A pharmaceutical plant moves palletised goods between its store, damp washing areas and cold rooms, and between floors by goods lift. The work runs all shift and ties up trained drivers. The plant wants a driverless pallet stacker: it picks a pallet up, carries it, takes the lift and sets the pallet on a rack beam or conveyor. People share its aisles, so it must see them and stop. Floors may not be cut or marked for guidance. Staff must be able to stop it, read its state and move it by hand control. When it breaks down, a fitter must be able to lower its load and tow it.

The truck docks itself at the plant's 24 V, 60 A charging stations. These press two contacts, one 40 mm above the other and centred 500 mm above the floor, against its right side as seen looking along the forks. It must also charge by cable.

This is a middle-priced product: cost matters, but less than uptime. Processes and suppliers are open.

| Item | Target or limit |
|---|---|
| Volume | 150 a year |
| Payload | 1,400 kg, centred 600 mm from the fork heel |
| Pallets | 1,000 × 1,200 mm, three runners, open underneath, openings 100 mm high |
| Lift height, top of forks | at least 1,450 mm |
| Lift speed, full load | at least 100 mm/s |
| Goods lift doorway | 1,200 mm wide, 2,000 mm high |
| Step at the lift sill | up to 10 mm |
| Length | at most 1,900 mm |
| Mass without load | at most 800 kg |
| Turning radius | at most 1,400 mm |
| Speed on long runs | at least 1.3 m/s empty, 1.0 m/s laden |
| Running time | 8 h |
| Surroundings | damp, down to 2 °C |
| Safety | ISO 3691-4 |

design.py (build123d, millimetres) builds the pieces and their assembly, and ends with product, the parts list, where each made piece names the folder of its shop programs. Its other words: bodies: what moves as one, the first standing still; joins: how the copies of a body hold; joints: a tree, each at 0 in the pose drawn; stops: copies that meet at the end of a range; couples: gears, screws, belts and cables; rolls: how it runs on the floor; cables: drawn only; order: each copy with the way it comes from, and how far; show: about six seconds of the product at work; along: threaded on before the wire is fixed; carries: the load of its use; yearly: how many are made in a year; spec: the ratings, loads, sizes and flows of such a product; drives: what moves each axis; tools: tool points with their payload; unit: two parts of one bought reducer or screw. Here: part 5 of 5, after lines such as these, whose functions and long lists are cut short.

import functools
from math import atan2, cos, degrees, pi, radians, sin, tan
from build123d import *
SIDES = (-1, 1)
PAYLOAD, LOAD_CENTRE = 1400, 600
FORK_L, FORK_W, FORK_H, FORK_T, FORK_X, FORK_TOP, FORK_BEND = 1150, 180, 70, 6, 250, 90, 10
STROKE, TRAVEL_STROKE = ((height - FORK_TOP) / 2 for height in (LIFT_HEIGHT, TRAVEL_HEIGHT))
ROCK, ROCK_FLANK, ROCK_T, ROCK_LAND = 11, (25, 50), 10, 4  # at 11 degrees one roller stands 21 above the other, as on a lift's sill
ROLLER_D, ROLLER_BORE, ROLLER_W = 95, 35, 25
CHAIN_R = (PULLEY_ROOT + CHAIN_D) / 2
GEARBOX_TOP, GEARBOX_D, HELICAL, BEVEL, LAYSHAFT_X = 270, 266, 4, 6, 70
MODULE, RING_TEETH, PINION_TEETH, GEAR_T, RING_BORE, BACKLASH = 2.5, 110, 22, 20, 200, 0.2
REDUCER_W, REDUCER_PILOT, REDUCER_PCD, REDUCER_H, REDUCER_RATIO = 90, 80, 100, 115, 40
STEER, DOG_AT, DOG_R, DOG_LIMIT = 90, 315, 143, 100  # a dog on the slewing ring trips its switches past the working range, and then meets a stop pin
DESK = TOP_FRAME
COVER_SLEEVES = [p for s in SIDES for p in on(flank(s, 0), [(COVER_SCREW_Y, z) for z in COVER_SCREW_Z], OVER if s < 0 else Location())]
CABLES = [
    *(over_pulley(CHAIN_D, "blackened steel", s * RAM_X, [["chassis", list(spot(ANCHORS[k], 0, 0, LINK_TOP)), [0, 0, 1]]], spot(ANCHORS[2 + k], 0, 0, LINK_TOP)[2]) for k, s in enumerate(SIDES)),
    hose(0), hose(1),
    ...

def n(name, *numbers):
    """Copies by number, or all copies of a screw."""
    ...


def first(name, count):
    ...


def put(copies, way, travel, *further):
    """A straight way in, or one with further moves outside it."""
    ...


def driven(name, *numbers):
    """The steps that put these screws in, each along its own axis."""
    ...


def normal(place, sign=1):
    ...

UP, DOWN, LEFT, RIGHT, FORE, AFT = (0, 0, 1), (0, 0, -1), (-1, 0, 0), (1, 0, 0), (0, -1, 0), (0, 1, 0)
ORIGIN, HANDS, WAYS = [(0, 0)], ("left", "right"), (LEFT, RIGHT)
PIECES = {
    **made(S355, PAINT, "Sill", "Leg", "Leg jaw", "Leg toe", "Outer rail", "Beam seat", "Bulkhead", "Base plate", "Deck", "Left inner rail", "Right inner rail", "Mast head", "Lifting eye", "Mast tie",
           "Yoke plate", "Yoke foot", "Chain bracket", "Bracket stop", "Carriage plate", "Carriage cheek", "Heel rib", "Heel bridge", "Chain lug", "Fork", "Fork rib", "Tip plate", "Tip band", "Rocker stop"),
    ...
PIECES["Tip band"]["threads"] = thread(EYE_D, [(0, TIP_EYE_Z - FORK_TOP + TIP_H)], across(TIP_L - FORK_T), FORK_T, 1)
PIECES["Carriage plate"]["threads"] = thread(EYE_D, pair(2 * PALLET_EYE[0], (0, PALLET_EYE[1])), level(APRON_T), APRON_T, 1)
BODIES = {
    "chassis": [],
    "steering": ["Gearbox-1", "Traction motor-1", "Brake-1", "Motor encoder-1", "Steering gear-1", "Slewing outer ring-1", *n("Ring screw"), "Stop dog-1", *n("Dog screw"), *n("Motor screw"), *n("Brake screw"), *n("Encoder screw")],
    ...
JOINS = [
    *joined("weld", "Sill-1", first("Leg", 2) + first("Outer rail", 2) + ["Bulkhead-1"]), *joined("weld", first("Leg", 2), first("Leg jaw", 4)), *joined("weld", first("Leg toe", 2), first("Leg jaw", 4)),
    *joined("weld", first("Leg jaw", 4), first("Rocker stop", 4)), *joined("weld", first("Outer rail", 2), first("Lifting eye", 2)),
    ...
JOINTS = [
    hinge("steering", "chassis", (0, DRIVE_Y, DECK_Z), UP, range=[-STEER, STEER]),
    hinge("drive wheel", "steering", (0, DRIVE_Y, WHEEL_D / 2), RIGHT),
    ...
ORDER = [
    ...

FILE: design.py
    put("Cover-1", normal(DESK * Rot(90, 0, 0)), 280), *(put(n("Cover sleeve", k + 1, k + 2, k + 3), normal(COVER_SLEEVES[k]), 8) for k in (0, 3)), *driven("Cover screw"),
    put(n("Panel spacer", 9, 10), FORE, 20), put("Number plate-1", FORE, 20), *driven("Plate screw")]


def lift(stroke):
    """The rams push the inner mast out."""
    pulleys = {f"pulley {k}": round(degrees(stroke / CHAIN_R)) for k in (1, 2, 3)}
    return {"inner mast": stroke, **pulleys, **{f"mast roller {k + 1}": (-1) ** k * round(degrees(2 * stroke / ROLLER_D)) for k in range(8)}}


product = {
    "name": "Autonomous pallet stacker", "yearly": 150,
    "pieces": PIECES, "bodies": BODIES, "joins": JOINS, "joints": JOINTS,
    "stops": [*({"joint": "inner mast", "at": at, "between": ["Ram rod-1", "Ram barrel-1"]} for at in (0, STROKE)),
              *({"joint": f"{hand} rocker", "at": s * ROCK, "between": [f"Rocker plate-{2 * k + 1}", f"Rocker stop-{2 * k + 1}"]} for k, hand in enumerate(HANDS) for s in SIDES)],
    "couples": [
        {"follows": "carriage", "drive": "inner mast", "ratio": 1, "cable": True},  # by both chains; the forks rise twice as far as the rams
        {"follows": "steering pinion", "drive": "steering", "ratio": -RING_TEETH / PINION_TEETH, "between": ["Steering pinion-1", "Steering gear-1"]},
        {"follows": "servo rotor", "drive": "steering pinion", "ratio": REDUCER_RATIO, "between": ["Reducer input-1", "Reducer output-1"], "unit": True},
        {"follows": "layshaft", "drive": "drive wheel", "ratio": BEVEL, "between": ["Gearbox layshaft-1", "Gearbox output-1"], "unit": True},
        {"follows": "traction rotor", "drive": "layshaft", "ratio": -HELICAL, "between": ["Gearbox input-1", "Gearbox layshaft-1"], "unit": True}],
    "drives": [
        {"joint": "drive wheel", "by": ["Traction motor-1", "Traction rotor-1"], "rated": 105, "peak": 260, "speed": 750, "brake": True},  # 4.8 N m x 24 x 0.92 at 80 A, peak at 200 A; 1.5 m/s
        {"joint": "steering", "by": ["Steering servo-1", "Servo rotor-1"], "rated": 200, "peak": 450, "speed": 60},  # 1.27 N m x 200 x 0.8
        {"joint": "inner mast", "by": ["Ram barrel-1", "Ram rod-1"], "rated": 34000, "peak": 37700, "speed": 58, "brake": True}],  # two rams together, at 13.5 and 15 MPa; the brake is the pump's check valve
    "rolls": {"along": FORE, "driven_by": "drive wheel",
              "wheels": [["drive wheel", "Drive wheel-1"], *([f"load roller {k}", f"Load roller-{k}"] for k in range(1, 5)), *([f"{hand} caster wheel", f"Caster wheel-{k + 1}"] for k, hand in enumerate(HANDS))]},
    "tools": [{"on": "Carriage plate-1", "at": [0, LOAD_CENTRE, FORK_TOP], "payload_kg": PAYLOAD}],
    "carries": [{"on": first("Fork", 2), "newtons": round(PAYLOAD * 9.81)}],
    "cables": CABLES, "order": ORDER,
    "show": [{"move": {"drive wheel": -360}, "seconds": 1.1}, {"move": lift(STROKE), "seconds": 1.6}, {"move": lift(TRAVEL_STROKE), "seconds": 1}, {"move": {"drive wheel": 0}, "seconds": 1.1},
             {"move": {"steering": STEER}, "seconds": 0.5}, {"move": {"steering": -STEER}, "seconds": 0.8}, {"move": {"steering": 0, **lift(0)}, "seconds": 0.5}],
    "spec": {"grams": 724000, "size": [894, 1713, 1925], "volts": 24, "run_hours": 8}}
